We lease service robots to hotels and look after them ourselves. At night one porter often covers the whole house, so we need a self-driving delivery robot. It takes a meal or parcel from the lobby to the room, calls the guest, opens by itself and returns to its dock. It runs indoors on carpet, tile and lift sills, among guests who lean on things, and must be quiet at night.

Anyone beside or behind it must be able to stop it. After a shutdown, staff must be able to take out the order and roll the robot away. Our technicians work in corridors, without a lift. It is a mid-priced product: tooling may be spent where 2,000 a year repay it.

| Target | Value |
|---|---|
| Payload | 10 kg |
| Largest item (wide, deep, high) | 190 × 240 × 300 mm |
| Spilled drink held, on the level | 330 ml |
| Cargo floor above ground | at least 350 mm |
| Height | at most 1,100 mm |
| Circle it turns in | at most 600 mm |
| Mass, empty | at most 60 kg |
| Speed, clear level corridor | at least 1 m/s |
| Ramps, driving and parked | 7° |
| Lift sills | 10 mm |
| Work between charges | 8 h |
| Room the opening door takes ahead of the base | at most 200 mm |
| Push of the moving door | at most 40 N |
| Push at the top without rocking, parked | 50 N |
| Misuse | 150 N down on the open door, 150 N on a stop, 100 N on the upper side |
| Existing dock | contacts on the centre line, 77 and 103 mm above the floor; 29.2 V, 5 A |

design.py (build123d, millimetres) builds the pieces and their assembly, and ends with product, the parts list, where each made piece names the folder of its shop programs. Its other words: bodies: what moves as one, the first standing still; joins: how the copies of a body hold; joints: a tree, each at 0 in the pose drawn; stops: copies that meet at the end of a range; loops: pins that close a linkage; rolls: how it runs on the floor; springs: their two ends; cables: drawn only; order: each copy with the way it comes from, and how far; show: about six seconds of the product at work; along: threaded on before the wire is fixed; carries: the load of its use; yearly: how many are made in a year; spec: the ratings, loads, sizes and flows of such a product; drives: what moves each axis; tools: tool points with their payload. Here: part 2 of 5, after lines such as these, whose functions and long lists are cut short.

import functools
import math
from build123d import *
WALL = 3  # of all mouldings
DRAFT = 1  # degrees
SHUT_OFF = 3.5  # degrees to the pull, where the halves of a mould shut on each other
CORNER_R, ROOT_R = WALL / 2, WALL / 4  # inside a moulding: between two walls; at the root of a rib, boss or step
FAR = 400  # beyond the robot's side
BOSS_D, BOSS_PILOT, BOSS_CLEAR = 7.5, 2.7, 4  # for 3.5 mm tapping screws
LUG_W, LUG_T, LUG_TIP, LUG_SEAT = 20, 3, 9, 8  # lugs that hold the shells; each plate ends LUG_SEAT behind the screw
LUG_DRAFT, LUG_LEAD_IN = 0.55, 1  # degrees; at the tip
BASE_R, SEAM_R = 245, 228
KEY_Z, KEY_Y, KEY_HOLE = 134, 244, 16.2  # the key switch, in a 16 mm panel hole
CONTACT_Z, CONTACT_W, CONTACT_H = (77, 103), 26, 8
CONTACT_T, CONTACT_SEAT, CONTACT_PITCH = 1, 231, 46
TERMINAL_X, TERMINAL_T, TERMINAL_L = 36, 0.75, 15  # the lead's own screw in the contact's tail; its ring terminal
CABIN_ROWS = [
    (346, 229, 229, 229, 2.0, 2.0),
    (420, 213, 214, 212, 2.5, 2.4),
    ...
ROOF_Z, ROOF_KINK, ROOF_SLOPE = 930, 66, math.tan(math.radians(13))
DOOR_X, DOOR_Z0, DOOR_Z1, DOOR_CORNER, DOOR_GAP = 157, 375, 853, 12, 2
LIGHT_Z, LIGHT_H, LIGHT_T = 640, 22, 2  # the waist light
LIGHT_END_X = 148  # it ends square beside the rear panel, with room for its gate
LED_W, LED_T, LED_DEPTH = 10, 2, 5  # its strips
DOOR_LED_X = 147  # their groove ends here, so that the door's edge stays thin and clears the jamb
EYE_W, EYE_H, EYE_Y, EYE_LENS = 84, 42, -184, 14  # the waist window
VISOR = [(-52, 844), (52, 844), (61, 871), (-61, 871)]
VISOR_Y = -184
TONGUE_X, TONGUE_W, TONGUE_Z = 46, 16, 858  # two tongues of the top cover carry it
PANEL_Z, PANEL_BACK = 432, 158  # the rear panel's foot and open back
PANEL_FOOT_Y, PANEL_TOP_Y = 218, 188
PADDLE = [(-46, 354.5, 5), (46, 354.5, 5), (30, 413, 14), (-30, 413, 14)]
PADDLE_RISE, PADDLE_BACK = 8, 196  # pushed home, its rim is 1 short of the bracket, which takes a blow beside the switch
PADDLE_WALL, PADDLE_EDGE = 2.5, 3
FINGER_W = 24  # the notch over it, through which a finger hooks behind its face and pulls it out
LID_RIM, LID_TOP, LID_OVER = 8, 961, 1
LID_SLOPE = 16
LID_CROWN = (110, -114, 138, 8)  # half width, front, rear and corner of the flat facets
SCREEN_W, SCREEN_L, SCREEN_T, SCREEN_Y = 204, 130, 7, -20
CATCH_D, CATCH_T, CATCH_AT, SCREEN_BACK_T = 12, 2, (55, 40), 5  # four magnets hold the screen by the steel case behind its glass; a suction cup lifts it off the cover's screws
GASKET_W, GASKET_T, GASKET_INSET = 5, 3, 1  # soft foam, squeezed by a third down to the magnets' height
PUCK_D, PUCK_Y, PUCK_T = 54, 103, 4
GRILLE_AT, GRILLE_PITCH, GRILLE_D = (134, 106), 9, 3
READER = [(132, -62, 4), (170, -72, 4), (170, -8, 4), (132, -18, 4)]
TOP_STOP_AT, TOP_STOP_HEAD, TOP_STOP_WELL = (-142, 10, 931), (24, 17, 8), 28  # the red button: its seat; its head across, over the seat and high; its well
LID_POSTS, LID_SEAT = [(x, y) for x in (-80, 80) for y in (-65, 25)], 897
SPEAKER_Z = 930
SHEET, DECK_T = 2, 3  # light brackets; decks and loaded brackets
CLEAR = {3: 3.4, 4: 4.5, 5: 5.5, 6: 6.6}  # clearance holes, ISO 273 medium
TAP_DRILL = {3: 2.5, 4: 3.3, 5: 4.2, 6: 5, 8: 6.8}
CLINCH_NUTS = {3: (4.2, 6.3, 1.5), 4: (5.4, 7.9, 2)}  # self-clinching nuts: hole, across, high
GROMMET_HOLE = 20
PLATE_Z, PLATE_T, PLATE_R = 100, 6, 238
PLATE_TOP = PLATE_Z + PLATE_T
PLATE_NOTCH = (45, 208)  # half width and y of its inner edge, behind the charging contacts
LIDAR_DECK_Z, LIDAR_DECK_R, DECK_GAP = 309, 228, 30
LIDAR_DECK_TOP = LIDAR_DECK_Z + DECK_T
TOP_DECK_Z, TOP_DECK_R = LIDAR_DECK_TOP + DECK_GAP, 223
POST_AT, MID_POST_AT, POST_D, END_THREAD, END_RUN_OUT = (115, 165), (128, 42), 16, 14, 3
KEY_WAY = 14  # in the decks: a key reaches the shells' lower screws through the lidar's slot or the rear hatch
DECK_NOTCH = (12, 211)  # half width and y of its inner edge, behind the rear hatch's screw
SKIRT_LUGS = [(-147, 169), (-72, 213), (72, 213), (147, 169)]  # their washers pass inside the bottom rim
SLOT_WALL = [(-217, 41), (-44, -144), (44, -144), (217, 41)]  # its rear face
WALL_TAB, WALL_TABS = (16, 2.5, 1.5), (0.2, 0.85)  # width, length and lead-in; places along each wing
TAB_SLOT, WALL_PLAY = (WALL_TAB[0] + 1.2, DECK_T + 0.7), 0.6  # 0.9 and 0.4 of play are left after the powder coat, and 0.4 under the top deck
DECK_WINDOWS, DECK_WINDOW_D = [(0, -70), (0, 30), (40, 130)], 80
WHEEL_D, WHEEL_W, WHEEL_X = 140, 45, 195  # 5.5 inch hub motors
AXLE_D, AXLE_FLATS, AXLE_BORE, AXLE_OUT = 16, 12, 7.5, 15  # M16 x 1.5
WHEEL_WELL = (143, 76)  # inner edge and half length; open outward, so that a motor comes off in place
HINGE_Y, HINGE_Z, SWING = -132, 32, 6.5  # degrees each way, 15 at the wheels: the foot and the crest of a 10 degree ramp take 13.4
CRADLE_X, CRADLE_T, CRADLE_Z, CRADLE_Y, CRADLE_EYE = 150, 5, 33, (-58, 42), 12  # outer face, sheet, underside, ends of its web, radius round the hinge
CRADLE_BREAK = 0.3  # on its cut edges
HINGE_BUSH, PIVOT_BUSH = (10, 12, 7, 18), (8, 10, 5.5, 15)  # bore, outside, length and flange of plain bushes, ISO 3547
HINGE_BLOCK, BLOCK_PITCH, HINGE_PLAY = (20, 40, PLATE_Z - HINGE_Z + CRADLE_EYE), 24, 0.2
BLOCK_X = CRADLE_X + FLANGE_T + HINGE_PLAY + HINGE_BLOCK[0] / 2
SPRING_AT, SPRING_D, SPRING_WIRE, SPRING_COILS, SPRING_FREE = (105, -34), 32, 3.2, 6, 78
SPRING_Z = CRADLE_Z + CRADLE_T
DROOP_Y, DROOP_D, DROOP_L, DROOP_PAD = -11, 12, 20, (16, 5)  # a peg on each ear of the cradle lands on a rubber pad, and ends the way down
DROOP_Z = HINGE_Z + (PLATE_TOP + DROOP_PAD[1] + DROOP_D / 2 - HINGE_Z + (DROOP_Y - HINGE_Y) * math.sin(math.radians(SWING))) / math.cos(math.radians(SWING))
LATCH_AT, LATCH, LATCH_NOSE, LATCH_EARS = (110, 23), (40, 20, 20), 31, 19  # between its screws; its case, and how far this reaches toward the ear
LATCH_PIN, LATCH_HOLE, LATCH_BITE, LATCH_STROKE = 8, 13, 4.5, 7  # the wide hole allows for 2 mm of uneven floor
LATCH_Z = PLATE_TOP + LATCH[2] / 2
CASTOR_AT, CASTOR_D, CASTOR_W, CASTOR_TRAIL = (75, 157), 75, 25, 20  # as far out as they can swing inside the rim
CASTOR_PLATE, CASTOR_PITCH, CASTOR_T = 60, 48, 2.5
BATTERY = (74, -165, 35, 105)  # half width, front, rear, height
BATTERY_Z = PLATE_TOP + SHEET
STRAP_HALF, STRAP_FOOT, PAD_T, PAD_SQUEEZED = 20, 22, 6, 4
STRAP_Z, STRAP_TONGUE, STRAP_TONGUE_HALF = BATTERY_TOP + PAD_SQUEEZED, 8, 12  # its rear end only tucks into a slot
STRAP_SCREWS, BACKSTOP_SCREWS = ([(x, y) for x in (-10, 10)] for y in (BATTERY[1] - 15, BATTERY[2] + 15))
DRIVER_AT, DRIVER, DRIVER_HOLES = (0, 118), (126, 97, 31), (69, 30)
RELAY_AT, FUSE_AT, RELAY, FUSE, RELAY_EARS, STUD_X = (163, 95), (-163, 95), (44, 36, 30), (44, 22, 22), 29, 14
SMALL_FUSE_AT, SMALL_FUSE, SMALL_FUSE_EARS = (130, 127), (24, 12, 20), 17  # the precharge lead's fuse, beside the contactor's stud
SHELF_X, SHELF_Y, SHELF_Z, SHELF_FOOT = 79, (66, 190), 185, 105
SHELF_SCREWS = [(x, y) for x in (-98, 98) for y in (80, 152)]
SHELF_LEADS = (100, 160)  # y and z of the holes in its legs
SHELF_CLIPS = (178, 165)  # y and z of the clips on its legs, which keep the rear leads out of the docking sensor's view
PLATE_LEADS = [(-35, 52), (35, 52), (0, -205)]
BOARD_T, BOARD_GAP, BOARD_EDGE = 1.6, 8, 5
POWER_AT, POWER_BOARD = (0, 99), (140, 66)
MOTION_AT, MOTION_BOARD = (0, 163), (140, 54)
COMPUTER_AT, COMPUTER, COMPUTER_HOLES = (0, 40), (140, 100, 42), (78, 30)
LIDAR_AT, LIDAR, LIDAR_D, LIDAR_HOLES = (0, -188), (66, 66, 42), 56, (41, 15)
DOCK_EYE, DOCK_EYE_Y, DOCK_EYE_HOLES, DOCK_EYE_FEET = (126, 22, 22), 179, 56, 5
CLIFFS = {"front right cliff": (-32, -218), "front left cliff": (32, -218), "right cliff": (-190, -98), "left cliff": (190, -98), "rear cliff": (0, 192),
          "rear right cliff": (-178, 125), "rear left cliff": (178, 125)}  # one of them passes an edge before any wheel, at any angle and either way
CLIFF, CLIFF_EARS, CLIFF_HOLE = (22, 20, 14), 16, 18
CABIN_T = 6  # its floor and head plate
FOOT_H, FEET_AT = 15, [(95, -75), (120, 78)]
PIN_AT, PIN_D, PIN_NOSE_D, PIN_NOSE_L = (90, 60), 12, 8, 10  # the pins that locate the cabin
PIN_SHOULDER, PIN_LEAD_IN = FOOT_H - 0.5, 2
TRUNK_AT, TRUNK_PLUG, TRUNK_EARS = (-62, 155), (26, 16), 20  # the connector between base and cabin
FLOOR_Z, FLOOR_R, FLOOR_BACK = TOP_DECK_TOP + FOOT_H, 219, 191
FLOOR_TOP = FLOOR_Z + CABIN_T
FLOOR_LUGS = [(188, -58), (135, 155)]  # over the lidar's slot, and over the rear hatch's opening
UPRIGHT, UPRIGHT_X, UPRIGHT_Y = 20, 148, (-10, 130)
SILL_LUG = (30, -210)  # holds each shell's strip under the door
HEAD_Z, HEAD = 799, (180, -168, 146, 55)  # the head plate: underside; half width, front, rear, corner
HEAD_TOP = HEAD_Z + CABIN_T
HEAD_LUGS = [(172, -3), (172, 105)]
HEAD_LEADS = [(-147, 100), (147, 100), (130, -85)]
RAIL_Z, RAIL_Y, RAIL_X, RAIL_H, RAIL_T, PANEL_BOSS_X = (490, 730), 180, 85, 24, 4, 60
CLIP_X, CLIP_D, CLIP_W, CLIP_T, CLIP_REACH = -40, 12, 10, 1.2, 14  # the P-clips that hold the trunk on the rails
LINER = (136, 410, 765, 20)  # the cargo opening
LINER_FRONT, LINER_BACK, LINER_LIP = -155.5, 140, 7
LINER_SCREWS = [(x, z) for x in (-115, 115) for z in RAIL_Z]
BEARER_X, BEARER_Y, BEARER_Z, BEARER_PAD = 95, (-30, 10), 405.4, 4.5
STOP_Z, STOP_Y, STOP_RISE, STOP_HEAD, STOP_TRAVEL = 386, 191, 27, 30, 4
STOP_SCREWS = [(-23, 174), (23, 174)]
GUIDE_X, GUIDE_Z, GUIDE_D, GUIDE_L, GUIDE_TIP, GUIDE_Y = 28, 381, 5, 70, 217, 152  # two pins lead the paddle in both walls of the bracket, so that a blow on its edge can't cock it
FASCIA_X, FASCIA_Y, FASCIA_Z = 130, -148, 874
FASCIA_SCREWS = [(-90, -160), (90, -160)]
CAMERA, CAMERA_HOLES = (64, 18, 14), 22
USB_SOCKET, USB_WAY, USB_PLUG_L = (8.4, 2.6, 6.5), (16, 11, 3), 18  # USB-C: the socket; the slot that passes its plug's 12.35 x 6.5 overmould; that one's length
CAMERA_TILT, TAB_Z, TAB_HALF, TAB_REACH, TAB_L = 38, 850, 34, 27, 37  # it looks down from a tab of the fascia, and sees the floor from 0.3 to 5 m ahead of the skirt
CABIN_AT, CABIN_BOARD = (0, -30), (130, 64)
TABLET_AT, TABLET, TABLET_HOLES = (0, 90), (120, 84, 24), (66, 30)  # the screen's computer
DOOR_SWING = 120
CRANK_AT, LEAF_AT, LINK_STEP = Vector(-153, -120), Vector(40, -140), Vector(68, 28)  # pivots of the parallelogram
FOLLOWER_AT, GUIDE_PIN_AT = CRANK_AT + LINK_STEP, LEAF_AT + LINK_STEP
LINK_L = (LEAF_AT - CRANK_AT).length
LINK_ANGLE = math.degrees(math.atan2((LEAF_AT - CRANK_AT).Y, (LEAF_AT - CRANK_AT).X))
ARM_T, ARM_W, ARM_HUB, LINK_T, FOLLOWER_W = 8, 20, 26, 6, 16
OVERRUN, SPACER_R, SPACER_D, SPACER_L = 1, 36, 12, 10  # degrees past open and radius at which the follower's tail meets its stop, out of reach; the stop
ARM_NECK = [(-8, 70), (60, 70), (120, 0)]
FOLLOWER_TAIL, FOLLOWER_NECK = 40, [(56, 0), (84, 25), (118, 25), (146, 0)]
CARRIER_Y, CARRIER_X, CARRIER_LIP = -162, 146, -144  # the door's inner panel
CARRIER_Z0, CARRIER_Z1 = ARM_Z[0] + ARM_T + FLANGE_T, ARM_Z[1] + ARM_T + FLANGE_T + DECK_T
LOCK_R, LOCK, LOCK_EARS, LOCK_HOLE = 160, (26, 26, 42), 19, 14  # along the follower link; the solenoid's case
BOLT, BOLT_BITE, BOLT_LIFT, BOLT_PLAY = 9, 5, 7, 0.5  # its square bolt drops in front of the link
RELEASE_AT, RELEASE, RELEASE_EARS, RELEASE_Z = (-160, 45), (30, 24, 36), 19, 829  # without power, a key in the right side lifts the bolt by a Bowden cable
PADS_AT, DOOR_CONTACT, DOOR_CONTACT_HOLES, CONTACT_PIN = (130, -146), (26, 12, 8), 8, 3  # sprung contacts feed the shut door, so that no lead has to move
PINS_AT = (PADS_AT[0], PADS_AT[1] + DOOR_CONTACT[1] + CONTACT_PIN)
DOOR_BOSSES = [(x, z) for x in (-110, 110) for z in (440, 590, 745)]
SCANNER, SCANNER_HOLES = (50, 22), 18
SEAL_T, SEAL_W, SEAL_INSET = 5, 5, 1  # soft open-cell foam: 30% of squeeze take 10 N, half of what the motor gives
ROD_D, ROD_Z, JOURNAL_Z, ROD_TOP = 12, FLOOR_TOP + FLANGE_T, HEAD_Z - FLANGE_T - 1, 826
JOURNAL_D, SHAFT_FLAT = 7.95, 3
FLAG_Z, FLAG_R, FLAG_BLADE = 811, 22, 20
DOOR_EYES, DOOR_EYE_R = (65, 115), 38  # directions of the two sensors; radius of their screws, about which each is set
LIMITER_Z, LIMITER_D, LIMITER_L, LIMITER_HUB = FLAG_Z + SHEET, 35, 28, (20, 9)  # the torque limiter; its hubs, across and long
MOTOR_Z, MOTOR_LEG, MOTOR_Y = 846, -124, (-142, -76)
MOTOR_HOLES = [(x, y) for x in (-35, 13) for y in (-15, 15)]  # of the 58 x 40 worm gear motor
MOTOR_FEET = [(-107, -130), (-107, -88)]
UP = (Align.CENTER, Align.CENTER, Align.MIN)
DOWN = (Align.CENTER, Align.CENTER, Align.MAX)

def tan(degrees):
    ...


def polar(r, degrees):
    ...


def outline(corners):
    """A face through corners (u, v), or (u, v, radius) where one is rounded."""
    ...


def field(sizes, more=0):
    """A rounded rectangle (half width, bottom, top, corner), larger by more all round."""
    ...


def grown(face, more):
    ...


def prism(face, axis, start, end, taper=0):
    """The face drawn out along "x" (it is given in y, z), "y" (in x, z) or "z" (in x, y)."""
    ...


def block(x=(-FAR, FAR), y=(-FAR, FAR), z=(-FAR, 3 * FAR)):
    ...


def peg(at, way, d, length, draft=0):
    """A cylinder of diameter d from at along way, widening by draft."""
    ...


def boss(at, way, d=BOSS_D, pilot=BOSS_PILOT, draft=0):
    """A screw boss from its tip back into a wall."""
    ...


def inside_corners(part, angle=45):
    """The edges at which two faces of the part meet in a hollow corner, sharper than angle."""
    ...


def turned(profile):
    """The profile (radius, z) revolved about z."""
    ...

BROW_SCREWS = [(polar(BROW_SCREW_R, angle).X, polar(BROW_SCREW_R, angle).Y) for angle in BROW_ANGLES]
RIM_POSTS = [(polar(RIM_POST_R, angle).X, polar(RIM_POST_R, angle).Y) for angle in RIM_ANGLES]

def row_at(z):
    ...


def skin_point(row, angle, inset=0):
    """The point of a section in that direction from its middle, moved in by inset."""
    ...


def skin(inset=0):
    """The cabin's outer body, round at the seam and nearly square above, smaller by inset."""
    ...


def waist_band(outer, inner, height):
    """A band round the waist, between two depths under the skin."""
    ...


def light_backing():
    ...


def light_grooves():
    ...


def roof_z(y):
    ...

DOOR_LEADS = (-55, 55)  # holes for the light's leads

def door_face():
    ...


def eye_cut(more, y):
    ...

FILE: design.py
def make_door_skin():
    with BuildPart() as door:
        add(skin() & prism(door_face(), "y", -100, -FAR))
        add(skin(WALL), mode=Mode.SUBTRACT)
        for band, half in zip(light_backing(), (DOOR_X - DOOR_GAP, DOOR_LED_X + WALL)):
            add(band & block((-half, half), (-FAR, -100)))
        for x, z in DOOR_BOSSES:
            add(boss((x, CARRIER_Y, z), (0, -1, 0)) & skin(WALL / 2))
        add(eye_cut(WALL, EYE_Y + WALL) & block(y=(EYE_Y - 0.5, 0)))
        for groove, half in zip(light_grooves(), (DOOR_X, DOOR_LED_X)):
            add(groove & block((-half, half), (-FAR, -100)), mode=Mode.SUBTRACT)
        add(eye_cut(0.3, EYE_Y), mode=Mode.SUBTRACT)
        add(prism(field((27, LIGHT_Z - 13, LIGHT_Z + 13, 3)), "y", -100, -FAR), mode=Mode.SUBTRACT)
        for x in DOOR_LEADS:
            add(peg((x, -150, LIGHT_Z), (0, -1, 0), 6, 60), mode=Mode.SUBTRACT)
    return door.part


def door_light_span():
    return block((20, DOOR_X - DOOR_GAP), (-FAR, -100)) - eye_cut(0.5, -100)


def side_light_span():
    return block(x=(DOOR_X, FAR)).fuse(block((LIGHT_END_X, FAR), (0, FAR)))


def diffuser(span):
    with BuildPart() as lens:
        add(waist_band(-0.3, LIGHT_T - 0.05, LIGHT_H - 0.5))
        add(span, mode=Mode.INTERSECT)
    return lens.part


def led_strip(span):
    with BuildPart() as strip:
        add(waist_band(LED_DEPTH - LED_T, LED_DEPTH - 0.05, LED_W))
        add(span, mode=Mode.INTERSECT)
    return strip.part


def make_door_diffuser():
    return diffuser(door_light_span())


def make_side_diffuser():
    return diffuser(side_light_span())


def make_door_leds():
    return led_strip(block((EYE_W / 2 + 4, DOOR_LED_X - 1), (-FAR, -100)))


def make_side_leds():
    return led_strip(block(x=(DOOR_X + 3, FAR)))


def make_waist_window():
    with BuildPart() as window:
        with BuildSketch():
            Ellipse(EYE_W / 2, EYE_H / 2)
            Circle(EYE_LENS / 2 + 0.5, mode=Mode.SUBTRACT)
        extrude(amount=WALL)
    return window.part


def make_visor():
    return prism(outline([(*c, 1.5) for c in VISOR]), "y", VISOR_Y, VISOR_Y - 3)


def paddle_cone(inset=0):
    """The paddle follows the cabin's flare, and stands PADDLE_RISE proud of it."""
    (z0, _, _, r0, *_), (z1, _, _, r1, *_) = CABIN_ROWS[:2]
    rise = PADDLE_RISE - inset
    return turned([(0, z0), (r0 + rise, z0), (r1 + rise - (r0 - r1) / 4, z1 + (z1 - z0) / 4), (0, z1 + (z1 - z0) / 4)])


def paddle_body(inset=0, back=PADDLE_BACK):
    with BuildPart() as body:
        add(prism(grown(outline(PADDLE), -inset) if inset else outline(PADDLE), "y", back, back + 50, DRAFT) & paddle_cone(inset))
        fillet(body.faces().sort_by(Axis.Y)[-1].edges(), PADDLE_EDGE - inset)
    return body.part


def finger_room():
    """The paddle's top wall is cut away under the notch, which leaves its face as a lip."""
    return prism(field((FINGER_W / 2, STOP_Z + STOP_HEAD / 2 + 4, PANEL_Z, 2), 1), "y", PADDLE_BACK - 1, SEAM_R, SHUT_OFF) & paddle_cone(PADDLE_WALL + 0.6)


def make_stop_paddle():
    head = Vector(0, STOP_Y + STOP_RISE, STOP_Z)
    with BuildPart() as paddle:
        add(paddle_body())
        add([paddle_body(PADDLE_WALL, PADDLE_BACK - 1), finger_room()], mode=Mode.SUBTRACT)
        socket = peg(head - Vector(0, 12, 0), (0, 1, 0), STOP_HEAD + 4, 30, DRAFT) - peg(head - Vector(0, 12, 0), (0, 1, 0), STOP_HEAD + 0.3, 30, -0.7)
        add(socket & paddle_body(1.2))
        add((peg(head, (0, 1, 0), 14, 20, DRAFT) - peg(head, (0, 1, 0), 10, 20, -DRAFT)) & paddle_body(1.2))  # bears on the switch's head
        for x in (-GUIDE_X, GUIDE_X):  # the guide pins are bonded in
            add(boss((x, GUIDE_TIP - 2 * GUIDE_D, GUIDE_Z), (0, 1, 0), GUIDE_D + 4, GUIDE_D + 0.3, 0.6) & paddle_body(1.2))
        fillet([edge for edge in inside_corners(paddle.part) if edge.is_closed], ROOT_R)
    return paddle.part


# ---------------------------------------------------------------- top cover
def crown_z(y):
    return LID_TOP - max(ROOF_KINK - y, 0) * tan(LID_SLOPE)


def rim_point(angle, inset, rise):
    """A point of the top cover's rim: it follows the shells, and the rear panel behind."""
    z = ROOF_Z
    for _ in range(4):
        point = skin_point(row_at(z), angle, inset - LID_OVER)
        z = roof_z(point.Y)
    fill = min(max((90 - abs(90 - angle) - 38) / 14, 0), 1) if 0 < angle < 180 else 0
    fill = fill * fill * (3 - 2 * fill)
    y = point.Y + fill * ((PANEL_TOP_Y + LID_OVER - inset - point.Y) if abs(90 - angle) <= 38 else 7)
    return Vector(point.X, y, roof_z(y) + rise)


def lid_edges(points):
    """Ten edges round the cover from the runs of points on its left side: front, corner, side, side, corner, rear."""
    other = lambda run: [Vector(-p.X, p.Y, p.Z) for p in run[::-1]]
    runs = [other(points[0])[:-1] + points[0], *points[1:5], points[5] + other(points[5])[1:], *[other(run) for run in points[4:0:-1]]]
    return [Edge.make_spline(run) for run in runs]


def lid_rim(inset, rise):
    kink = 19
    for _ in range(6):
        kink += (ROOF_KINK - rim_point(kink, inset, rise).Y) / 4
    marks = (-90, -50, -35, kink, 34, 52, 90)
    runs = [[rim_point(a + (b - a) * k / 6, inset, rise) for k in range(7)] for a, b in zip(marks, marks[1:])]
    runs[2][-1] = runs[3][0] = Vector(runs[3][0].X, ROOF_KINK, ROOF_Z + rise)
    return lid_edges(runs)


def lid_crown(drop):
    half, front, rear, r = LID_CROWN
    arc = lambda y, start: [Vector(half - r, y) + polar(r, start + 15 * k) for k in range(7)]
    line = lambda a, b: [Vector(*a) + (Vector(*b) - Vector(*a)) * k / 6 for k in range(7)]
    runs = [line((0, front), (half - r, front)), arc(front + r, -90), line((half, front + r), (half, ROOF_KINK)), line((half, ROOF_KINK), (half, rear - r)), arc(rear - r, 0), line((half - r, rear), (0, rear))]
    return lid_edges([[Vector(p.X, p.Y, crown_z(p.Y) - drop) for p in run] for run in runs])


def lid_caps(edges):
    """The sloping and the level face that close a ring of edges."""
    kink = Edge.make_line(edges[3] @ 0, edges[7] @ 1)
    return [Face(Wire([*edges[8:], *edges[:3], kink])), Face(Wire([*edges[3:8], kink]))]


@functools.cache
def lid_body(inset=0):
    """The faceted body of the top cover, or the room under it."""
    rings = [lid_rim(inset, 0.3 - 2 * inset), lid_rim(inset + 0.3, LID_RIM - 0.75 * inset), lid_crown(inset * 1.03)]
    facets = [Face.make_surface_from_curves(a, b) for low, high in zip(rings, rings[1:]) for a, b in zip(low, high)]
    return Solid(Shell(facets + lid_caps(rings[0]) + lid_caps(rings[-1]))).fix()


SCREEN_PLANE = Plane((0, SCREEN_Y, crown_z(SCREEN_Y) - SCREEN_T), x_dir=(1, 0, 0), z_dir=(0, -tan(LID_SLOPE), 1))
TUB_PLANE = SCREEN_PLANE.offset(-CATCH_T)
SCREEN_LEAD = (0, 5)


def screen_tub(more=0):
    """The pocket that the screen lies in, or the tub round it."""
    half = SCREEN_L / 2 * math.cos(math.radians(LID_SLOPE))
    sizes = (SCREEN_W / 2 + 0.3, SCREEN_Y - half - 2.2, SCREEN_Y + half + 0.4, 2)
    floor = TUB_PLANE.offset(-more)
    with BuildPart() as tub:
        add(prism(field(sizes, more), "z", LID_SEAT, LID_TOP + 10, -DRAFT / 2))
        split(bisect_by=floor)
        fillet(tub.faces().filter_by(floor).edges(), ROOT_R + more)
    return tub.part


def lid_wells(more=0):
    """Wells for the four screws, the red button and the antenna, or the walls round them."""
    wells = [((x, y, LID_SEAT + WALL), 13) for x, y in LID_POSTS] + [(TOP_STOP_AT, TOP_STOP_WELL), ((0, PUCK_Y, LID_TOP - PUCK_T + 1.5), PUCK_D + 0.6)]
    return [peg(Vector(at) - Vector(0, 0, more), (0, 0, 1), d + 1.7 * more, 70, DRAFT) for at, d in wells]


def make_top_cover():
    with BuildPart() as cover:
        add(lid_body())
        add(lid_body(WALL), mode=Mode.SUBTRACT)
        fillet(inside_corners(cover.part, 60), CORNER_R)
        for tub in [screen_tub(WALL), *lid_wells(WALL)]:
            add(tub & lid_body(WALL / 2))
        add([well.split(TUB_PLANE.offset(-WALL / 2), keep=Keep.BOTTOM) for well in lid_wells(WALL)[:len(LID_POSTS)]])  # the screws' wells reach down to the posts
        fillet(inside_corners(cover.part, 60), ROOT_R)
        add(peg((*GRILLE_AT, SPEAKER_Z), (0, 0, 1), 60, 40, DRAFT) & lid_body(WALL / 2))  # the speaker's seat
        fillet(inside_corners(cover.part, 60), ROOT_R)
        with BuildPart(mode=Mode.SUBTRACT) as room:
            add(peg((*GRILLE_AT, SPEAKER_Z), (0, 0, 1), 56, 40, -DRAFT) & lid_body(WALL))
            fillet([edge for edge in room.faces().filter_by(GeomType.CONE).edges() if edge.bounding_box().min.Z > SPEAKER_Z + 1], ROOT_R)
        for x in (-TONGUE_X, TONGUE_X):
            with BuildSketch(Plane((x, VISOR_Y, roof_z(VISOR_Y) + LID_RIM / 2))):
                Rectangle(TONGUE_W, WALL, align=(Align.CENTER, Align.MIN))
            extrude(amount=TONGUE_Z - roof_z(VISOR_Y) - LID_RIM / 2, taper=LUG_DRAFT)
        add([screen_tub(), *lid_wells()], mode=Mode.SUBTRACT)
        fillet(inside_corners(cover.part).sort_by_distance(TOP_STOP_AT)[0], ROOT_R)
        add(prism(outline(READER), "z", LID_SEAT, LID_TOP) - lid_body(1), mode=Mode.SUBTRACT)
        with BuildSketch(Plane.XY.offset(LID_SEAT - 10)):
            with Locations(GRILLE_AT):
                with GridLocations(GRILLE_PITCH, GRILLE_PITCH, 5, 5):
                    Circle(GRILLE_D / 2)
            with Locations(*LID_POSTS):
                Circle(2.25)
            with Locations(TOP_STOP_AT[:2]):
                Circle(KEY_HOLE / 2)
            with Locations(SCREEN_LEAD):
                RectangleRounded(40, 20, 5)
            with Locations((0, PUCK_Y)):
                Circle(4)
        extrude(amount=100, mode=Mode.SUBTRACT)
    return cover.part


GASKET = (SCREEN_W / 2 - GASKET_INSET, GASKET_INSET - SCREEN_L / 2, SCREEN_L / 2 - GASKET_INSET, 8)


def make_screen_gasket():
    with BuildPart() as gasket:
        with BuildSketch():
            add(field(GASKET))
            add(field(GASKET, -GASKET_W), mode=Mode.SUBTRACT)
        extrude(amount=GASKET_T)
    return gasket.part


# ---------------------------------------------------------------- cargo space
def liner_body(more=0, front=LINER_FRONT):
    with BuildPart() as body:
        add(prism(field(LINER, more + (LINER_FRONT - front) * tan(DRAFT)), "y", front, LINER_BACK - WALL + more, DRAFT))
        fillet(body.faces().sort_by(Axis.Y)[-1].edges(), CORNER_R + more)
    return body.part


def make_liner():
    """It slides out through the open door, and bares the screws of the rear panel."""
    with BuildPart() as liner:
        add(liner_body(WALL))
        add(prism(field(LINER, LINER_LIP), "y", LINER_FRONT, LINER_FRONT + WALL))
        fillet(inside_corners(liner.part), CORNER_R)
        add(liner_body(0, LINER_FRONT - 1), mode=Mode.SUBTRACT)
        for x, z in LINER_SCREWS:
            add(peg((x, LINER_BACK, z), (0, -1, 0), 4.5, 5), mode=Mode.SUBTRACT)
    return liner.part


TRAY = (110, -135, 135, 20)
TRAY_H, TRAY_T = 14, 3
TRAY_STOP, TRAY_STOP_Y = (200, 6, 5), -150  # the tray is lifted over it


def tray_body(inset=0):
    return prism(field(TRAY, -inset), "z", inset, TRAY_H + inset, -10)


def make_spill_tray():
    with BuildPart() as tray:
        add(tray_body())
        add(tray_body(TRAY_T), mode=Mode.SUBTRACT)
    return tray.part


def make_tray_stop():
    with BuildPart() as bar:
        with BuildSketch():
            RectangleRounded(*TRAY_STOP[:2], 2)
        extrude(amount=TRAY_STOP[2])
    return bar.part


# ================================================================ frames: helpers
def pair(x, y):
    return [(-x, y), (x, y)]


def four(x, y, at=(0, 0)):
    return [(at[0] + u, at[1] + v) for v in (-y, y) for u in (-x, x)]


def flat(point):
    return (point.X, point.Y)


def holes(d, points):
    """Round holes in the sketch that is open."""
    with Locations(*points):
        Circle(d / 2, mode=Mode.SUBTRACT)


def bore(d, points, way, length=12):
    """Round holes in the part that is open, from each point along way."""
    add([peg(point, way, d, length) for point in points], mode=Mode.SUBTRACT)


def on(points, z):
    return [(x, y, z) for x, y in points]


def bend_radius(t):
    return t if t < 3 else t + 1


def folded(path, t):
    """The section of a bent sheet of thickness t that lies to the left of path."""
    points = [Vector(*p) for p in path]
    ways = [(b - a).normalized() for a, b in zip(points, points[1:])]
    near, far, r = [], [], bend_radius(t)
    for point, a, b in zip(points, ways[:1] + ways, ways + ways[-1:]):
        across = point + Vector(-(a + b).Y, (a + b).X) * t / (1 + a.dot(b))
        radii = [(), ()] if a is b else [(r + t,), (r,)] if a.cross(b).Z > 0 else [(r,), (r + t,)]
        near.append(flat(point) + radii[0])
        far.append(flat(across) + radii[1])
    return outline(near + far[::-1])


def hat(foot, half, low, high):
    """The underside of a hat section."""
    return [(-foot, low), (-half, low), (-half, high), (half, high), (half, low), (foot, low)]


def board_holes(at, size):
    return four(size[0] / 2 - BOARD_EDGE, size[1] / 2 - BOARD_EDGE, at)


def ears(at, reach):
    return [(at[0] - reach, at[1]), (at[0] + reach, at[1])]


def wall_tabs():
    """The places of the slot wall's tabs, each with x along the wall."""
    for a, b in (SLOT_WALL[1::-1], SLOT_WALL[2:]):
        way = (Vector(*b) - Vector(*a))
        ahead = Vector(way.Y, -way.X).normalized() * math.copysign(DECK_T / 2, way.X)
        for share in WALL_TABS:
            yield Location(Vector(*a) + way * share + ahead, math.degrees(math.atan2(way.Y, way.X)))


SKIRT_SCREWS = {side: [(x, side * y) for x, y in SKIRT_LUGS] for side in (-1, 1)}
CLIFF_SCREWS = [hole for at in CLIFFS.values() for hole in ears(at, CLIFF_EARS)]
RELAY_SCREWS = ears(RELAY_AT, RELAY_EARS) + ears(FUSE_AT, RELAY_EARS)
SMALL_FUSE_SCREWS = ears(SMALL_FUSE_AT, SMALL_FUSE_EARS)
LATCH_SCREWS, RELEASE_SCREWS = ([(x, y + side * reach) for side in (-1, 1)] for (x, y), reach in ((LATCH_AT, LATCH_EARS), (RELEASE_AT, RELEASE_EARS)))
LIDAR_SCREWS, COMPUTER_SCREWS = four(*LIDAR_HOLES, LIDAR_AT), four(*COMPUTER_HOLES, COMPUTER_AT)
BASE_POSTS = four(*POST_AT) + four(*MID_POST_AT)
DECK_POSTS = BASE_POSTS[2:]  # the front pair ends under the lidar's slot
BLOCK_SCREWS = four(BLOCK_X, BLOCK_PITCH / 2, (0, HINGE_Y))
UPRIGHTS = [at for y in UPRIGHT_Y for at in pair(UPRIGHT_X, y)]
CABIN_FEET = [at for foot in FEET_AT for at in pair(*foot)]
CASTOR_SCREWS = [hole for at in four(*CASTOR_AT) for hole in four(CASTOR_PITCH / 2, CASTOR_PITCH / 2, at)]
STOPPED = LINK_ANGLE - DOOR_SWING - OVERRUN
DOOR_STOP_AT = flat(FOLLOWER_AT + polar(-SPACER_R, STOPPED) + polar((FOLLOWER_W + SPACER_D) / 2, STOPPED + 90))
LOCK_AT = flat(FOLLOWER_AT + polar(LOCK_R, LINK_ANGLE) + polar((FOLLOWER_W + BOLT) / 2 + BOLT_PLAY, LINK_ANGLE - 90))
LOCK_SCREWS = [flat(Vector(*LOCK_AT) + polar(side * LOCK_EARS, LINK_ANGLE)) for side in (-1, 1)]
BEARER_SCREWS = pair(BEARER_X + 15, sum(BEARER_Y) / 2)
DOOR_EYE_SCREWS = [flat(CRANK_AT + polar(DOOR_EYE_R, angle)) for angle in DOOR_EYES]
MOTOR_PLACE = Plane((*flat(CRANK_AT), MOTOR_Z), x_dir=(0, -1, 0), z_dir=(0, 0, -1))
MOTOR_SCREWS = [flat(MOTOR_PLACE.from_local_coords(hole)) for hole in MOTOR_HOLES]


def both_sides(points):
    return [at for x, y in points for at in pair(x, y)]


# ================================================================ base frame
def make_base_plate():
    inner, half = WHEEL_WELL
    with BuildPart() as plate:
        with BuildSketch(Plane.XY.offset(PLATE_Z)):
            Circle(PLATE_R)
            with Locations(*pair(PLATE_R, 0)):
                RectangleRounded(2 * (PLATE_R - inner), 2 * half, 8, mode=Mode.SUBTRACT)
            with Locations((0, PLATE_R)):
                RectangleRounded(2 * PLATE_NOTCH[0], 2 * (PLATE_R - PLATE_NOTCH[1]), 8, mode=Mode.SUBTRACT)
            with Locations(*[(x, side * (y + LUG_SEAT + LUG_W)) for x, y in SKIRT_LUGS for side in (-1, 1)]):
                RectangleRounded(1.8 * LUG_W, 2 * LUG_W, 3, mode=Mode.SUBTRACT)
            holes(GROMMET_HOLE, PLATE_LEADS)
            holes(CLIFF_HOLE, CLIFFS.values())
            holes(CLEAR[6], BASE_POSTS + BLOCK_SCREWS)
            holes(6, pair(*SPRING_AT) + RIM_POSTS)  # tapped M6
            holes(5, SKIRT_SCREWS[-1] + SKIRT_SCREWS[1] + STRAP_SCREWS + BACKSTOP_SCREWS + SHELF_SCREWS + CASTOR_SCREWS)  # tapped M5
            holes(4, four(*DRIVER_HOLES, DRIVER_AT) + RELAY_SCREWS + LATCH_SCREWS)  # tapped M4
            holes(3, CLIFF_SCREWS + SMALL_FUSE_SCREWS)  # tapped M3
        extrude(amount=PLATE_T)
    return plate.part

def make_lidar_deck():
    with BuildPart() as deck:
        with BuildSketch(Plane.XY.offset(LIDAR_DECK_Z)):
            Circle(LIDAR_DECK_R)
            holes(LIDAR_D + 2, [LIDAR_AT])
            holes(CLINCH_NUTS[3][0], LIDAR_SCREWS)
            holes(CLINCH_NUTS[4][0], COMPUTER_SCREWS)
            holes(CLEAR[6], BASE_POSTS)
            holes(KEY_WAY, CABIN_FEET + pair(*FLOOR_LUGS[1]))
            with Locations((0, LIDAR_DECK_R)):
                RectangleRounded(2 * DECK_NOTCH[0], 2 * (LIDAR_DECK_R - DECK_NOTCH[1]), 3, mode=Mode.SUBTRACT)
            holes(GROMMET_HOLE, [TRUNK_AT])
            with Locations(*wall_tabs()):
                Rectangle(*TAB_SLOT, mode=Mode.SUBTRACT)
        extrude(amount=DECK_T)
    return deck.part


def trunk_cut_out():
    with Locations(TRUNK_AT):
        RectangleRounded(TRUNK_PLUG[0] + 1, TRUNK_PLUG[1] + 1, 2, mode=Mode.SUBTRACT)
    holes(3, ears(TRUNK_AT, TRUNK_EARS))  # tapped M3


def make_top_deck():
    with BuildPart() as deck:
        with BuildSketch(Plane.XY.offset(TOP_DECK_Z)):
            Circle(TOP_DECK_R)
            holes(DECK_WINDOW_D, DECK_WINDOWS)
            holes(CLEAR[6], DECK_POSTS + CABIN_FEET + pair(*PIN_AT))
            holes(KEY_WAY, both_sides([*FLOOR_LUGS, SILL_LUG]))
            holes(3, BROW_SCREWS)  # tapped M3
            trunk_cut_out()
            with Locations(*wall_tabs()):
                Rectangle(*TAB_SLOT, mode=Mode.SUBTRACT)
        extrude(amount=DECK_T)
    return deck.part


SLOT_WALL_PATH = SLOT_WALL[::-1]


def make_slot_wall():
    wide, long, lead_in = WALL_TAB
    with BuildPart() as tab:
        Box(wide, DECK_T, DECK_GAP + 2 * long)
        chamfer(tab.edges().filter_by(Axis.Y), lead_in)
    with BuildPart() as wall:
        add(prism(folded(SLOT_WALL_PATH, DECK_T), "z", LIDAR_DECK_TOP, TOP_DECK_Z - WALL_PLAY))
        with Locations(*[Pos(0, 0, LIDAR_DECK_TOP + DECK_GAP / 2) * place for place in wall_tabs()]):
            add(tab.part)
    return wall.part


def tapped_end(z, way, d):
    """A tapped hole in the end of the bar that is open."""
    bore(d, [(0, 0, z)], (0, 0, way), END_THREAD)
    bore(TAP_DRILL[d], [(0, 0, z)], (0, 0, way), END_THREAD + END_RUN_OUT)


def tapped_ends(length, d):
    tapped_end(0, 1, d)
    tapped_end(length, -1, d)


def post(d, length, thread):
    with BuildPart() as bar:
        Cylinder(d / 2, length, align=UP)
        chamfer(bar.edges().filter_by(GeomType.CIRCLE), 0.5)
        tapped_ends(length, thread)
    return bar.part


POST_L, LID_POST_L, LID_POST_D = LIDAR_DECK_Z - PLATE_TOP, LID_SEAT - HEAD_TOP, 12


def make_deck_post():
    return post(POST_D, POST_L, 6)


def make_lid_post():
    return post(LID_POST_D, LID_POST_L, 4)


def make_locating_pin():
    r, nose, tip = PIN_D / 2, PIN_NOSE_D / 2, PIN_SHOULDER + PIN_NOSE_L
    with BuildPart() as pin:
        with BuildSketch(Plane.XZ):
            Polygon((0, 0), (r - 0.5, 0), (r, 0.5), (r, PIN_SHOULDER), (nose, PIN_SHOULDER), (nose, tip - PIN_LEAD_IN), (nose - PIN_LEAD_IN, tip), (0, tip), align=None)
        revolve()
        tapped_end(0, 1, 6)
    return pin.part


def make_wheel_spring():
    with BuildPart() as spring:
        Cylinder(SPRING_D / 2, PLATE_Z - SPRING_Z, align=UP)
        Cylinder(SPRING_D / 2 - SPRING_WIRE, PLATE_Z - SPRING_Z, align=UP, mode=Mode.SUBTRACT)
    return spring.part


EAR_TOP = math.ceil(DROOP_Z + DROOP_D)
CRADLE_KNEE, CRADLE_WAIST = CRADLE_Z + 4 * CRADLE_T, PLATE_Z - CRADLE_T  # each arm leaves the channel between these heights
CRADLE_PATH = [(-CRADLE_X, CRADLE_KNEE), (-CRADLE_X, CRADLE_Z), (CRADLE_X, CRADLE_Z), (CRADLE_X, CRADLE_KNEE)]


def wheel_cradle():
    (front, rear), nose, low = CRADLE_Y, HINGE_Y - CRADLE_EYE, HINGE_Z - CRADLE_EYE
    arm = [(rear, CRADLE_KNEE), (rear, EAR_TOP, 20), (DROOP_Y - DROOP_D, EAR_TOP, 10), (-rear, CRADLE_WAIST, 20),
           (nose, HINGE_Z + CRADLE_EYE, 10), (nose, low, 10), (HINGE_Y + CRADLE_EYE, low, 20), (front - 2 * CRADLE_T, CRADLE_KNEE, 10)]
    with BuildPart() as cradle:
        add(prism(folded(CRADLE_PATH, CRADLE_T), "y", front, rear))
        for side in (-1, 1):
            add(prism(outline(arm), "x", side * (CRADLE_X - CRADLE_T), side * CRADLE_X))
        with BuildSketch(Plane.YZ):
            with Locations((0, WHEEL_D / 2)):  # the flats bear the motors' torque
                Circle(AXLE_D / 2 + 0.1)
                Rectangle(AXLE_FLATS + 0.2, 2 * AXLE_D, mode=Mode.INTERSECT)
            with Locations((HINGE_Y, HINGE_Z)):  # reamed in line
                Circle(HINGE_BUSH[1] / 2)
            with Locations((DROOP_Y, DROOP_Z)):  # tapped M6
                Circle(3)
            with Locations((LATCH_AT[1], LATCH_Z)):
                Circle(LATCH_HOLE / 2)
        extrude(amount=CRADLE_X, both=True, mode=Mode.SUBTRACT)
        bore(6, on(pair(*SPRING_AT), CRADLE_Z), (0, 0, 1))  # tapped M6
    return cradle.part


def make_wheel_cradle():
    """Too large for the tumbler, it has the edges of its outline broken by hand before plating."""
    with BuildPart() as cradle:
        add(wheel_cradle())
        sides = cradle.faces().filter_by(lambda face: face.area > CRADLE_T * face.outer_wire().length / 2)  # all that are wider than the sheet is thick
        rims = [edge for face in sides for edge in face.outer_wire().edges()]
        chamfer([edge for edge in rims if rims.count(edge) == 1], CRADLE_BREAK)
    return cradle.part


def make_hinge_block():
    """It hangs from z = 0."""
    wide = HINGE_BLOCK[0]
    with BuildPart() as bar:
        Box(*HINGE_BLOCK, align=DOWN)
        for d, deep in ((6, END_THREAD), (TAP_DRILL[6], END_THREAD + END_RUN_OUT)):  # tapped M6
            bore(d, [(0, side * BLOCK_PITCH / 2, 0) for side in (-1, 1)], (0, 0, -1), deep)
        bore(8, [(-wide / 2, 0, HINGE_Z - PLATE_Z)], (1, 0, 0), wide)  # tapped M8
    return bar.part


TRAY_PATH = [(-BATTERY[0] - 3, PLATE_TOP + 30), (-BATTERY[0] - 3, PLATE_TOP), (BATTERY[0] + 3, PLATE_TOP), (BATTERY[0] + 3, PLATE_TOP + 30)]
STRAP_Y = (BATTERY[1] - STRAP_FOOT, BATTERY[2] + STRAP_FOOT)
STRAP_PATH = [(STRAP_Y[0], BATTERY_Z), (BATTERY[1] - 0.5, BATTERY_Z), (BATTERY[1] - 0.5, STRAP_Z), (BATTERY[2] + STRAP_TONGUE, STRAP_Z)]
BACKSTOP_PATH = [(BATTERY[2] + 0.5, STRAP_Z + STRAP_TONGUE), (BATTERY[2] + 0.5, BATTERY_Z), (STRAP_Y[1], BATTERY_Z)]


def make_battery_tray():
    with BuildPart() as tray:
        add(prism(folded(TRAY_PATH, SHEET), "y", BATTERY[1] + 20, BATTERY[2] - 20))
        add(prism(field((STRAP_HALF, *STRAP_Y, 3)), "z", PLATE_TOP, BATTERY_Z))
        bore(CLEAR[5], on(STRAP_SCREWS + BACKSTOP_SCREWS, PLATE_TOP), (0, 0, 1))
    return tray.part


def make_battery_strap():
    with BuildPart() as strap:
        add(prism(folded(STRAP_PATH, SHEET), "x", -STRAP_HALF, STRAP_HALF))
        for side in (-1, 1):
            add(block((side * STRAP_TONGUE_HALF, side * STRAP_HALF), (BATTERY[2] - 1, FAR)), mode=Mode.SUBTRACT)
        bore(CLEAR[5], on(STRAP_SCREWS, BATTERY_Z), (0, 0, 1))
    return strap.part


def make_battery_stop():
    with BuildPart() as stop:
        add(prism(folded(BACKSTOP_PATH, SHEET), "x", -STRAP_HALF, STRAP_HALF))
        add(block((-STRAP_TONGUE_HALF - 0.5, STRAP_TONGUE_HALF + 0.5), z=(STRAP_Z - SHEET, STRAP_Z + SHEET)), mode=Mode.SUBTRACT)
        bore(CLEAR[5], on(BACKSTOP_SCREWS, BATTERY_Z), (0, 0, 1))
    return stop.part


SHELF_PATH = hat(SHELF_FOOT, SHELF_X, PLATE_TOP, SHELF_Z - DECK_T)
BASE_BOARD_HOLES = board_holes(POWER_AT, POWER_BOARD) + board_holes(MOTION_AT, MOTION_BOARD)


def make_board_shelf():
    with BuildPart() as shelf:
        add(prism(folded(SHELF_PATH, DECK_T), "y", *SHELF_Y))
        bore(GROMMET_HOLE, [(-SHELF_FOOT, *SHELF_LEADS)], (1, 0, 0), 2 * SHELF_FOOT)
        bore(4, [(-SHELF_FOOT, SHELF_CLIPS[0] - CLIP_REACH, SHELF_CLIPS[1])], (1, 0, 0), 2 * SHELF_FOOT)  # tapped M4
        bore(CLEAR[5], on(SHELF_SCREWS, PLATE_TOP), (0, 0, 1))
        bore(CLEAR[3], on(pair(DOCK_EYE_HOLES, DOCK_EYE_Y), SHELF_Z), (0, 0, -1))
        bore(3, on(BASE_BOARD_HOLES, SHELF_Z), (0, 0, -1))  # tapped M3
    return shelf.part


CONTACT_PATH = hat(CONTACT_PITCH / 2 + 5, CONTACT_W / 2 - CONTACT_T, CONTACT_SEAT - CONTACT_T, BASE_R - CONTACT_T + 0.5)[:-1] + [(TERMINAL_X + 5, CONTACT_SEAT - CONTACT_T)]


def make_charging_contact():
    with BuildPart() as contact:
        add(prism(folded(CONTACT_PATH, CONTACT_T), "z", -CONTACT_H / 2, CONTACT_H / 2))
        bore(BOSS_CLEAR, [(x, y, 0) for x, y in pair(CONTACT_PITCH / 2, CONTACT_SEAT)], (0, -1, 0))
        bore(CLEAR[3], [(TERMINAL_X, CONTACT_SEAT, 0)], (0, -1, 0))
    return contact.part


def bare_board(size):
    with BuildPart() as board:
        with BuildSketch():
            RectangleRounded(*size, 3)
            holes(3.2, board_holes((0, 0), size))
        extrude(amount=BOARD_T)
    return board.part


def make_power_board():
    return bare_board(POWER_BOARD)


def make_motion_board():
    return bare_board(MOTION_BOARD)


def make_cabin_board():
    return bare_board(CABIN_BOARD)


# ================================================================ cabin frame
def make_cabin_floor():
    with BuildPart() as floor:
        with BuildSketch(Plane.XY.offset(FLOOR_Z)):
            Circle(FLOOR_R)
            with Locations((0, FLOOR_BACK)):
                Rectangle(FAR, FAR, align=(Align.CENTER, Align.MIN), mode=Mode.SUBTRACT)
            Rectangle(2 * (FLOOR_LUGS[0][0] + LUG_SEAT), 2 * FAR, mode=Mode.INTERSECT)
            with Locations(*pair(SILL_LUG[0] + LUG_SEAT + FAR / 2, SILL_LUG[1])):
                RectangleRounded(FAR, 2 * LUG_W, 3, mode=Mode.SUBTRACT)
            with Locations(*pair(FLOOR_LUGS[1][0] + LUG_SEAT + FAR / 2, FLOOR_LUGS[1][1] - LUG_W / 2 - LUG_T + FAR / 2)):
                RectangleRounded(FAR, FAR, 3, mode=Mode.SUBTRACT)
            holes(DECK_WINDOW_D, DECK_WINDOWS[1:])
            holes(CLEAR[6], UPRIGHTS)
            holes(PIN_NOSE_D + 0.4, pair(*PIN_AT))
            holes(PIVOT_BUSH[1], [flat(CRANK_AT)])  # reamed for the bush
            holes(6, CABIN_FEET)  # tapped M6
            holes(4, both_sides([*FLOOR_LUGS, SILL_LUG]) + BEARER_SCREWS + STOP_SCREWS)  # tapped M4
            trunk_cut_out()
        extrude(amount=CABIN_T)
    return floor.part


def make_head_plate():
    with BuildPart() as plate:
        with BuildSketch(Plane.XY.offset(HEAD_Z)):
            add(field(HEAD))
            holes(GROMMET_HOLE, HEAD_LEADS)
            holes(CLEAR[6], UPRIGHTS)
            holes(CLEAR[4], LID_POSTS)
            holes(PIVOT_BUSH[1], [flat(CRANK_AT), flat(FOLLOWER_AT)])  # reamed for the bushes
            holes(LOCK_HOLE, [LOCK_AT])
            holes(CLEAR[3], ears(PINS_AT, DOOR_CONTACT_HOLES))
            holes(4, both_sides(HEAD_LUGS) + FASCIA_SCREWS + MOTOR_FEET + LOCK_SCREWS + RELEASE_SCREWS + four(*TABLET_HOLES, TABLET_AT))  # tapped M4
            holes(3, board_holes(CABIN_AT, CABIN_BOARD) + DOOR_EYE_SCREWS)  # tapped M3
            holes(6, [DOOR_STOP_AT])  # tapped M6
        extrude(amount=CABIN_T)
    return plate.part


UPRIGHT_L = HEAD_Z - FLOOR_TOP


def make_upright():
    with BuildPart() as bar:
        Box(UPRIGHT, UPRIGHT, UPRIGHT_L, align=UP)
        tapped_ends(UPRIGHT_L, 6)
        bore(4, [(0, UPRIGHT / 2, z - FLOOR_TOP) for z in RAIL_Z], (0, -1, 0), UPRIGHT)  # tapped M4
    return bar.part


RAIL_PATH = hat(UPRIGHT_X + 8, RAIL_X, LINER_BACK, RAIL_Y - RAIL_T)


def make_back_rail():
    with BuildPart() as rail:
        add(prism(folded(RAIL_PATH, RAIL_T), "z", -RAIL_H / 2, RAIL_H / 2))
        for d, x, y in ((CLEAR[4], UPRIGHT_X, LINER_BACK), (4, LINER_SCREWS[-1][0], LINER_BACK), (BOSS_CLEAR + 0.2, PANEL_BOSS_X, RAIL_Y - RAIL_T)):
            bore(d, on(pair(x, y), 0), (0, 1, 0))
        bore(4, [(CLIP_X + CLIP_REACH, RAIL_Y, 0)], (0, -1, 0))  # tapped M4, as are the liner's
    return rail.part


BEARER_PATH = hat(BEARER_X + 25, BEARER_X, FLOOR_TOP, BEARER_Z - DECK_T)


def make_liner_bearer():
    with BuildPart() as bearer:
        add(prism(folded(BEARER_PATH, DECK_T), "y", *BEARER_Y))
        bore(CLEAR[4], on(BEARER_SCREWS, FLOOR_TOP), (0, 0, 1))
    return bearer.part


STOP_PATH = [(GUIDE_Y, GUIDE_Z + 10), (GUIDE_Y, FLOOR_TOP), (STOP_Y, FLOOR_TOP), (STOP_Y, STOP_Z + 22)]


def make_stop_bracket():
    with BuildPart() as bracket:
        add(prism(folded(STOP_PATH, SHEET), "x", -PADDLE[1][0], PADDLE[1][0]))
        add(prism(field((14, STOP_Z - 12, PANEL_Z, 2)), "y", GUIDE_Y, GUIDE_Y + SHEET), mode=Mode.SUBTRACT)  # for the switch's leads
        bore(CLEAR[4], on(STOP_SCREWS, FLOOR_TOP), (0, 0, 1))
        bore(KEY_HOLE, [(0, STOP_Y, STOP_Z)], (0, -1, 0))
        bore(GUIDE_D + 0.5, on(pair(GUIDE_X, STOP_Y), GUIDE_Z), (0, -1, 0), GUIDE_L)
    return bracket.part


TAB_UP = polar(1, 90 + CAMERA_TILT)  # in y and z
FASCIA_PATH = [(HEAD[1] + 1, HEAD_TOP), (FASCIA_Y, HEAD_TOP), (FASCIA_Y, TAB_Z), flat(Vector(FASCIA_Y, TAB_Z) + TAB_UP * TAB_L)]
TAB_BACK = Plane((0, *flat(Vector(FASCIA_Y, TAB_Z) + TAB_UP * TAB_REACH)), x_dir=(1, 0, 0), z_dir=(0, -TAB_UP.Y, TAB_UP.X))
CAMERA_SCREWS = [tuple(TAB_BACK.from_local_coords(at)) for at in pair(CAMERA_HOLES, 0)]


def make_fascia():
    relief = TAB_Z - 2 * SHEET
    with BuildPart() as fascia:
        add(prism(folded(FASCIA_PATH, SHEET), "x", -TAB_HALF, TAB_HALF))
        add(prism(folded([*FASCIA_PATH[:2], (FASCIA_Y, relief)], SHEET), "x", -FASCIA_X, FASCIA_X))
        for side in (-1, 1):
            add(block((side * (TAB_HALF + 2 * SHEET), side * FASCIA_X), (FASCIA_Y - SHEET, FASCIA_Y), (relief, FASCIA_Z)))
        bore(CLEAR[4], on(FASCIA_SCREWS, HEAD_TOP), (0, 0, 1))
        bore(CLEAR[3], CAMERA_SCREWS, TAB_BACK.z_dir)
        with BuildSketch(TAB_BACK):
            RectangleRounded(*USB_WAY)
        extrude(amount=SHEET, mode=Mode.SUBTRACT)
    return fascia.part


# ================================================================ door
def make_crank_rod():
    r, journal = ROD_D / 2, JOURNAL_D / 2
    with BuildPart() as rod:
        with BuildSketch(Plane.XZ):
            Polygon((0, ROD_Z), (r - 0.5, ROD_Z), (r, ROD_Z + 0.5), (r, JOURNAL_Z), (journal, JOURNAL_Z), (journal, ROD_TOP - 0.5), (journal - 0.5, ROD_TOP), (0, ROD_TOP), align=None)
        revolve()
        tapped_end(ROD_Z, 1, 6)
        add(block(y=(-r, -SHAFT_FLAT), z=(FLAG_Z, ROD_TOP)), mode=Mode.SUBTRACT)  # for the flag and the set screw
    return rod.part


def make_crank_arm():
    with BuildPart() as arm:
        with BuildSketch():
            with BuildLine():
                FilletPolyline((0, 0), *ARM_NECK, (LINK_L, 0), radius=ARM_W)
                offset(amount=ARM_W / 2)
            make_face()
            Circle(ARM_HUB / 2)
            holes(ROD_D + 0.2, [(0, 0)])
            holes(6, [(LINK_L, 0)])  # tapped M6
        extrude(amount=ARM_T)
    return arm.part


def make_follower_link():
    with BuildPart() as link:
        with BuildSketch():
            with BuildLine():
                FilletPolyline((-FOLLOWER_TAIL, 0), *FOLLOWER_NECK, (LINK_L, 0), radius=FOLLOWER_W)
                offset(amount=FOLLOWER_W / 2)
            make_face()
            holes(6, [(0, 0), (LINK_L, 0)])  # tapped M6
        extrude(amount=LINK_T)
    return link.part


CARRIER_PATH = [(GUIDE_PIN_AT.Y + 12, CARRIER_Z1), (CARRIER_Y, CARRIER_Z1), (CARRIER_Y, CARRIER_Z0), (LEAF_AT.Y + 12, CARRIER_Z0)]


def flange_ear(pivot):
    """An ear of the door carrier's flange round a pivot."""
    reach = pivot.Y + 12 - CARRIER_LIP
    return outline([(pivot.X - 12 - reach / 2, CARRIER_LIP), (pivot.X + 12 + reach / 2, CARRIER_LIP), (pivot.X + 12, pivot.Y + 12, 8), (pivot.X - 12, pivot.Y + 12, 8)])


def make_door_carrier():
    with BuildPart() as carrier:
        add(prism(folded(CARRIER_PATH, DECK_T), "x", -CARRIER_X, CARRIER_X))
        add(block(y=(CARRIER_LIP, 0)), mode=Mode.SUBTRACT)
        for pivot, z in ((LEAF_AT, CARRIER_Z0), (LEAF_AT, CARRIER_Z1 - DECK_T), (GUIDE_PIN_AT, CARRIER_Z1 - DECK_T)):
            add(prism(flange_ear(pivot), "z", z, z + DECK_T))
            bore(PIVOT_BUSH[1], [(*flat(pivot), z)], (0, 0, 1))  # reamed for the bush
        bore(BOSS_CLEAR + 0.2, [(x, CARRIER_Y, z) for x, z in DOOR_BOSSES], (0, 1, 0))
        bore(CLEAR[3], on(pair(SCANNER_HOLES, CARRIER_Y), LIGHT_Z), (0, 1, 0))
        bore(3, on(ears(PADS_AT, DOOR_CONTACT_HOLES), CARRIER_Z1), (0, 0, -1))  # tapped M3
    return carrier.part


def make_door_seal():
    with BuildPart() as seal:
        with BuildSketch():
            add(field(LINER, SEAL_INSET + SEAL_W))
            add(field(LINER, SEAL_INSET), mode=Mode.SUBTRACT)
        extrude(amount=SEAL_T)
    return seal.part


def make_door_flag():
    with BuildPart() as flag:
        with BuildSketch():
            Circle(LIMITER_HUB[0] / 2)
            for angle in (DOOR_EYES[0], DOOR_EYES[1] + DOOR_SWING):  # one blade for shut, one for open
                Polygon((0, 0), flat(polar(FLAG_R, angle - FLAG_BLADE / 2)), flat(polar(FLAG_R, angle + FLAG_BLADE / 2)), align=None)
        extrude(amount=SHEET)
        with BuildSketch():
            Circle(JOURNAL_D / 2 + 0.1)
            with Locations((0, -SHAFT_FLAT - 0.1)):
                Rectangle(ROD_D, ROD_D, align=(Align.CENTER, Align.MAX), mode=Mode.SUBTRACT)
        extrude(amount=SHEET, mode=Mode.SUBTRACT)
    return flag.part


MOTOR_PATH = [(CRANK_AT.X - 22, MOTOR_Z - DECK_T), (MOTOR_LEG, MOTOR_Z - DECK_T), (MOTOR_LEG, HEAD_TOP), (MOTOR_FEET[0][0] + 8, HEAD_TOP)]


def make_motor_bracket():
    with BuildPart() as bracket:
        add(prism(folded(MOTOR_PATH, DECK_T), "y", *MOTOR_Y))
        bore(14, [MOTOR_PLACE.origin], (0, 0, -1))
        bore(CLEAR[4], on(MOTOR_SCREWS, MOTOR_Z), (0, 0, -1), DECK_T)
        bore(CLEAR[4], on(MOTOR_FEET, HEAD_TOP), (0, 0, 1))
    return bracket.part


# ================================================================ standard parts
BUTTON_HEADS = {3: (5.7, 1.65, 2), 4: (7.6, 2.2, 2.5), 5: (9.5, 2.75, 3), 6: (10.5, 3.3, 4)}  # ISO 7380: across, high, key
PAN_HEADS = {3.5: (6.6, 2.9), 4.2: (8, 3.5)}
SHOULDER_SCREWS = {4: (5.5, 6, 8.5, 2.4), 6: (8, 9, 13, 3.1), 8: (10, 11, 16, 3.8)}  # DIN 923: shoulder, length of thread, head across and high
WASHERS = {3: (9, 0.8), 4: (12, 1), 5: (15, 1.2), 6: (18, 1.6)}  # ISO 7093


def hexagon(across_flats, z0, z1, mode=Mode.ADD):
    add(Solid.extrude(Face(Wire.make_polygon([polar(across_flats / math.sqrt(3), 60 * k) + Vector(0, 0, z0) for k in range(6)])), (0, 0, z1 - z0)), mode=mode)


def ring(bore_d, d, z0, z1):
    return turned([(bore_d / 2, z0), (d / 2, z0), (d / 2, z1), (bore_d / 2, z1)])


@functools.cache
def make_screw(d, length):
    head, high, key = BUTTON_HEADS[d]
    with BuildPart() as screw:
        with BuildSketch(Plane.XZ):
            with BuildLine():
                Polyline((0.7 * key, high), (0, high), (0, -length), (0.4 * d, -length), (d / 2, 0.1 * d - length), (d / 2, 0), (head / 2, 0), (head / 2, 0.15 * high))
                RadiusArc((head / 2, 0.15 * high), (0.7 * key, high), -0.6 * head)
            make_face()
        revolve()
        hexagon(key, 0.35 * high, high, Mode.SUBTRACT)
    return screw.part


@functools.cache
def make_tapping_screw(d, length):
    head, high = PAN_HEADS[d]
    with BuildPart() as screw:
        add(turned([(0, -length), (0.1 * d, -length), (d / 2, 0.8 * d - length), (d / 2, 0), (head / 2, 0), (head / 2, high, high / 2), (0, high)]))
        with Locations((0, 0, high)):
            for angle in (0, 90):
                Box(d, 0.8, high, rotation=(0, 0, angle), mode=Mode.SUBTRACT)
    return screw.part


@functools.cache
def make_washer_screw(d, length):
    """Its captive washer lies on z = 0."""
    across, t = WASHERS[d]
    with BuildPart() as screw:
        add(Pos(0, 0, t) * make_screw(d, length))
        Cylinder(across / 2, t, align=UP)
    return screw.part


@functools.cache
def make_shoulder_screw(d, shoulder):
    across, stud, head, high = SHOULDER_SCREWS[d]
    r = across / 2 - 0.02
    with BuildPart() as screw:
        add(turned([(0, -shoulder - stud), (d / 2, -shoulder - stud), (d / 2, -shoulder), (r, -shoulder), (r, 0), (head / 2, 0), (head / 2, high, 0.8), (0, high)]))
        with Locations((0, 0, high)):
            Box(2 * head, d / 4, 1.2 * high, mode=Mode.SUBTRACT)
    return screw.part


@functools.cache
def make_set_screw(d, length):
    with BuildPart() as screw:
        Cylinder(d / 2, length, align=DOWN)
        chamfer(screw.edges().sort_by(Axis.Z)[0], 0.45)
        hexagon(d / 2, -2.3, 0, Mode.SUBTRACT)
    return screw.part


STANDOFFS = {3: (5.5, 6, 6), 6: (10, 10, 12)}  # across flats, stud, depth of the tapped hole


@functools.cache
def make_standoff(d, length):
    across, stud, deep = STANDOFFS[d]
    with BuildPart() as standoff:
        hexagon(across, 0, length)
        Cylinder(d / 2, stud, align=DOWN)
        bore(d, [(0, 0, length)], (0, 0, -1), deep)
    return standoff.part


def make_clinch_nut(d):
    """Its body stands on z = 0."""
    hole, across, high = CLINCH_NUTS[d]
    return turned([(d / 2, -0.9), (hole / 2, -0.9), (hole / 2, 0), (across / 2, 0), (across / 2, high), (d / 2, high)])


def make_axle_nut():
    with BuildPart() as nut:
        hexagon(24, 0, 8)
        bore(AXLE_D, [(0, 0, 0)], (0, 0, 1))
    return nut.part


def make_terminal_nut():
    with BuildPart() as nut:
        hexagon(5.5, 0, 2.4)
        Cylinder(2.5, 4, align=UP)
        bore(3, [(0, 0, 0)], (0, 0, 1))
    return nut.part


def make_ring_terminal():
    """Its ring lies on z = 0, and the lead leaves along y."""
    with BuildPart() as terminal:
        with BuildSketch():
            Circle(2.85)
            Rectangle(3.3, TERMINAL_L / 2, align=(Align.CENTER, Align.MIN))
            holes(3.2, [(0, 0)])
        extrude(amount=TERMINAL_T)
        add(peg((0, TERMINAL_L / 3, 1.65), (0, 1, 0), 4.3, 2 * TERMINAL_L / 3))
    return terminal.part


def make_guide_pin():
    with BuildPart() as pin:
        Cylinder(GUIDE_D / 2, GUIDE_L, align=UP)
        chamfer(pin.edges().filter_by(GeomType.CIRCLE), 0.5)
    return pin.part


def make_magnet():
    with BuildPart() as magnet:
        Cylinder(CATCH_D / 2, CATCH_T, align=UP)
    return magnet.part
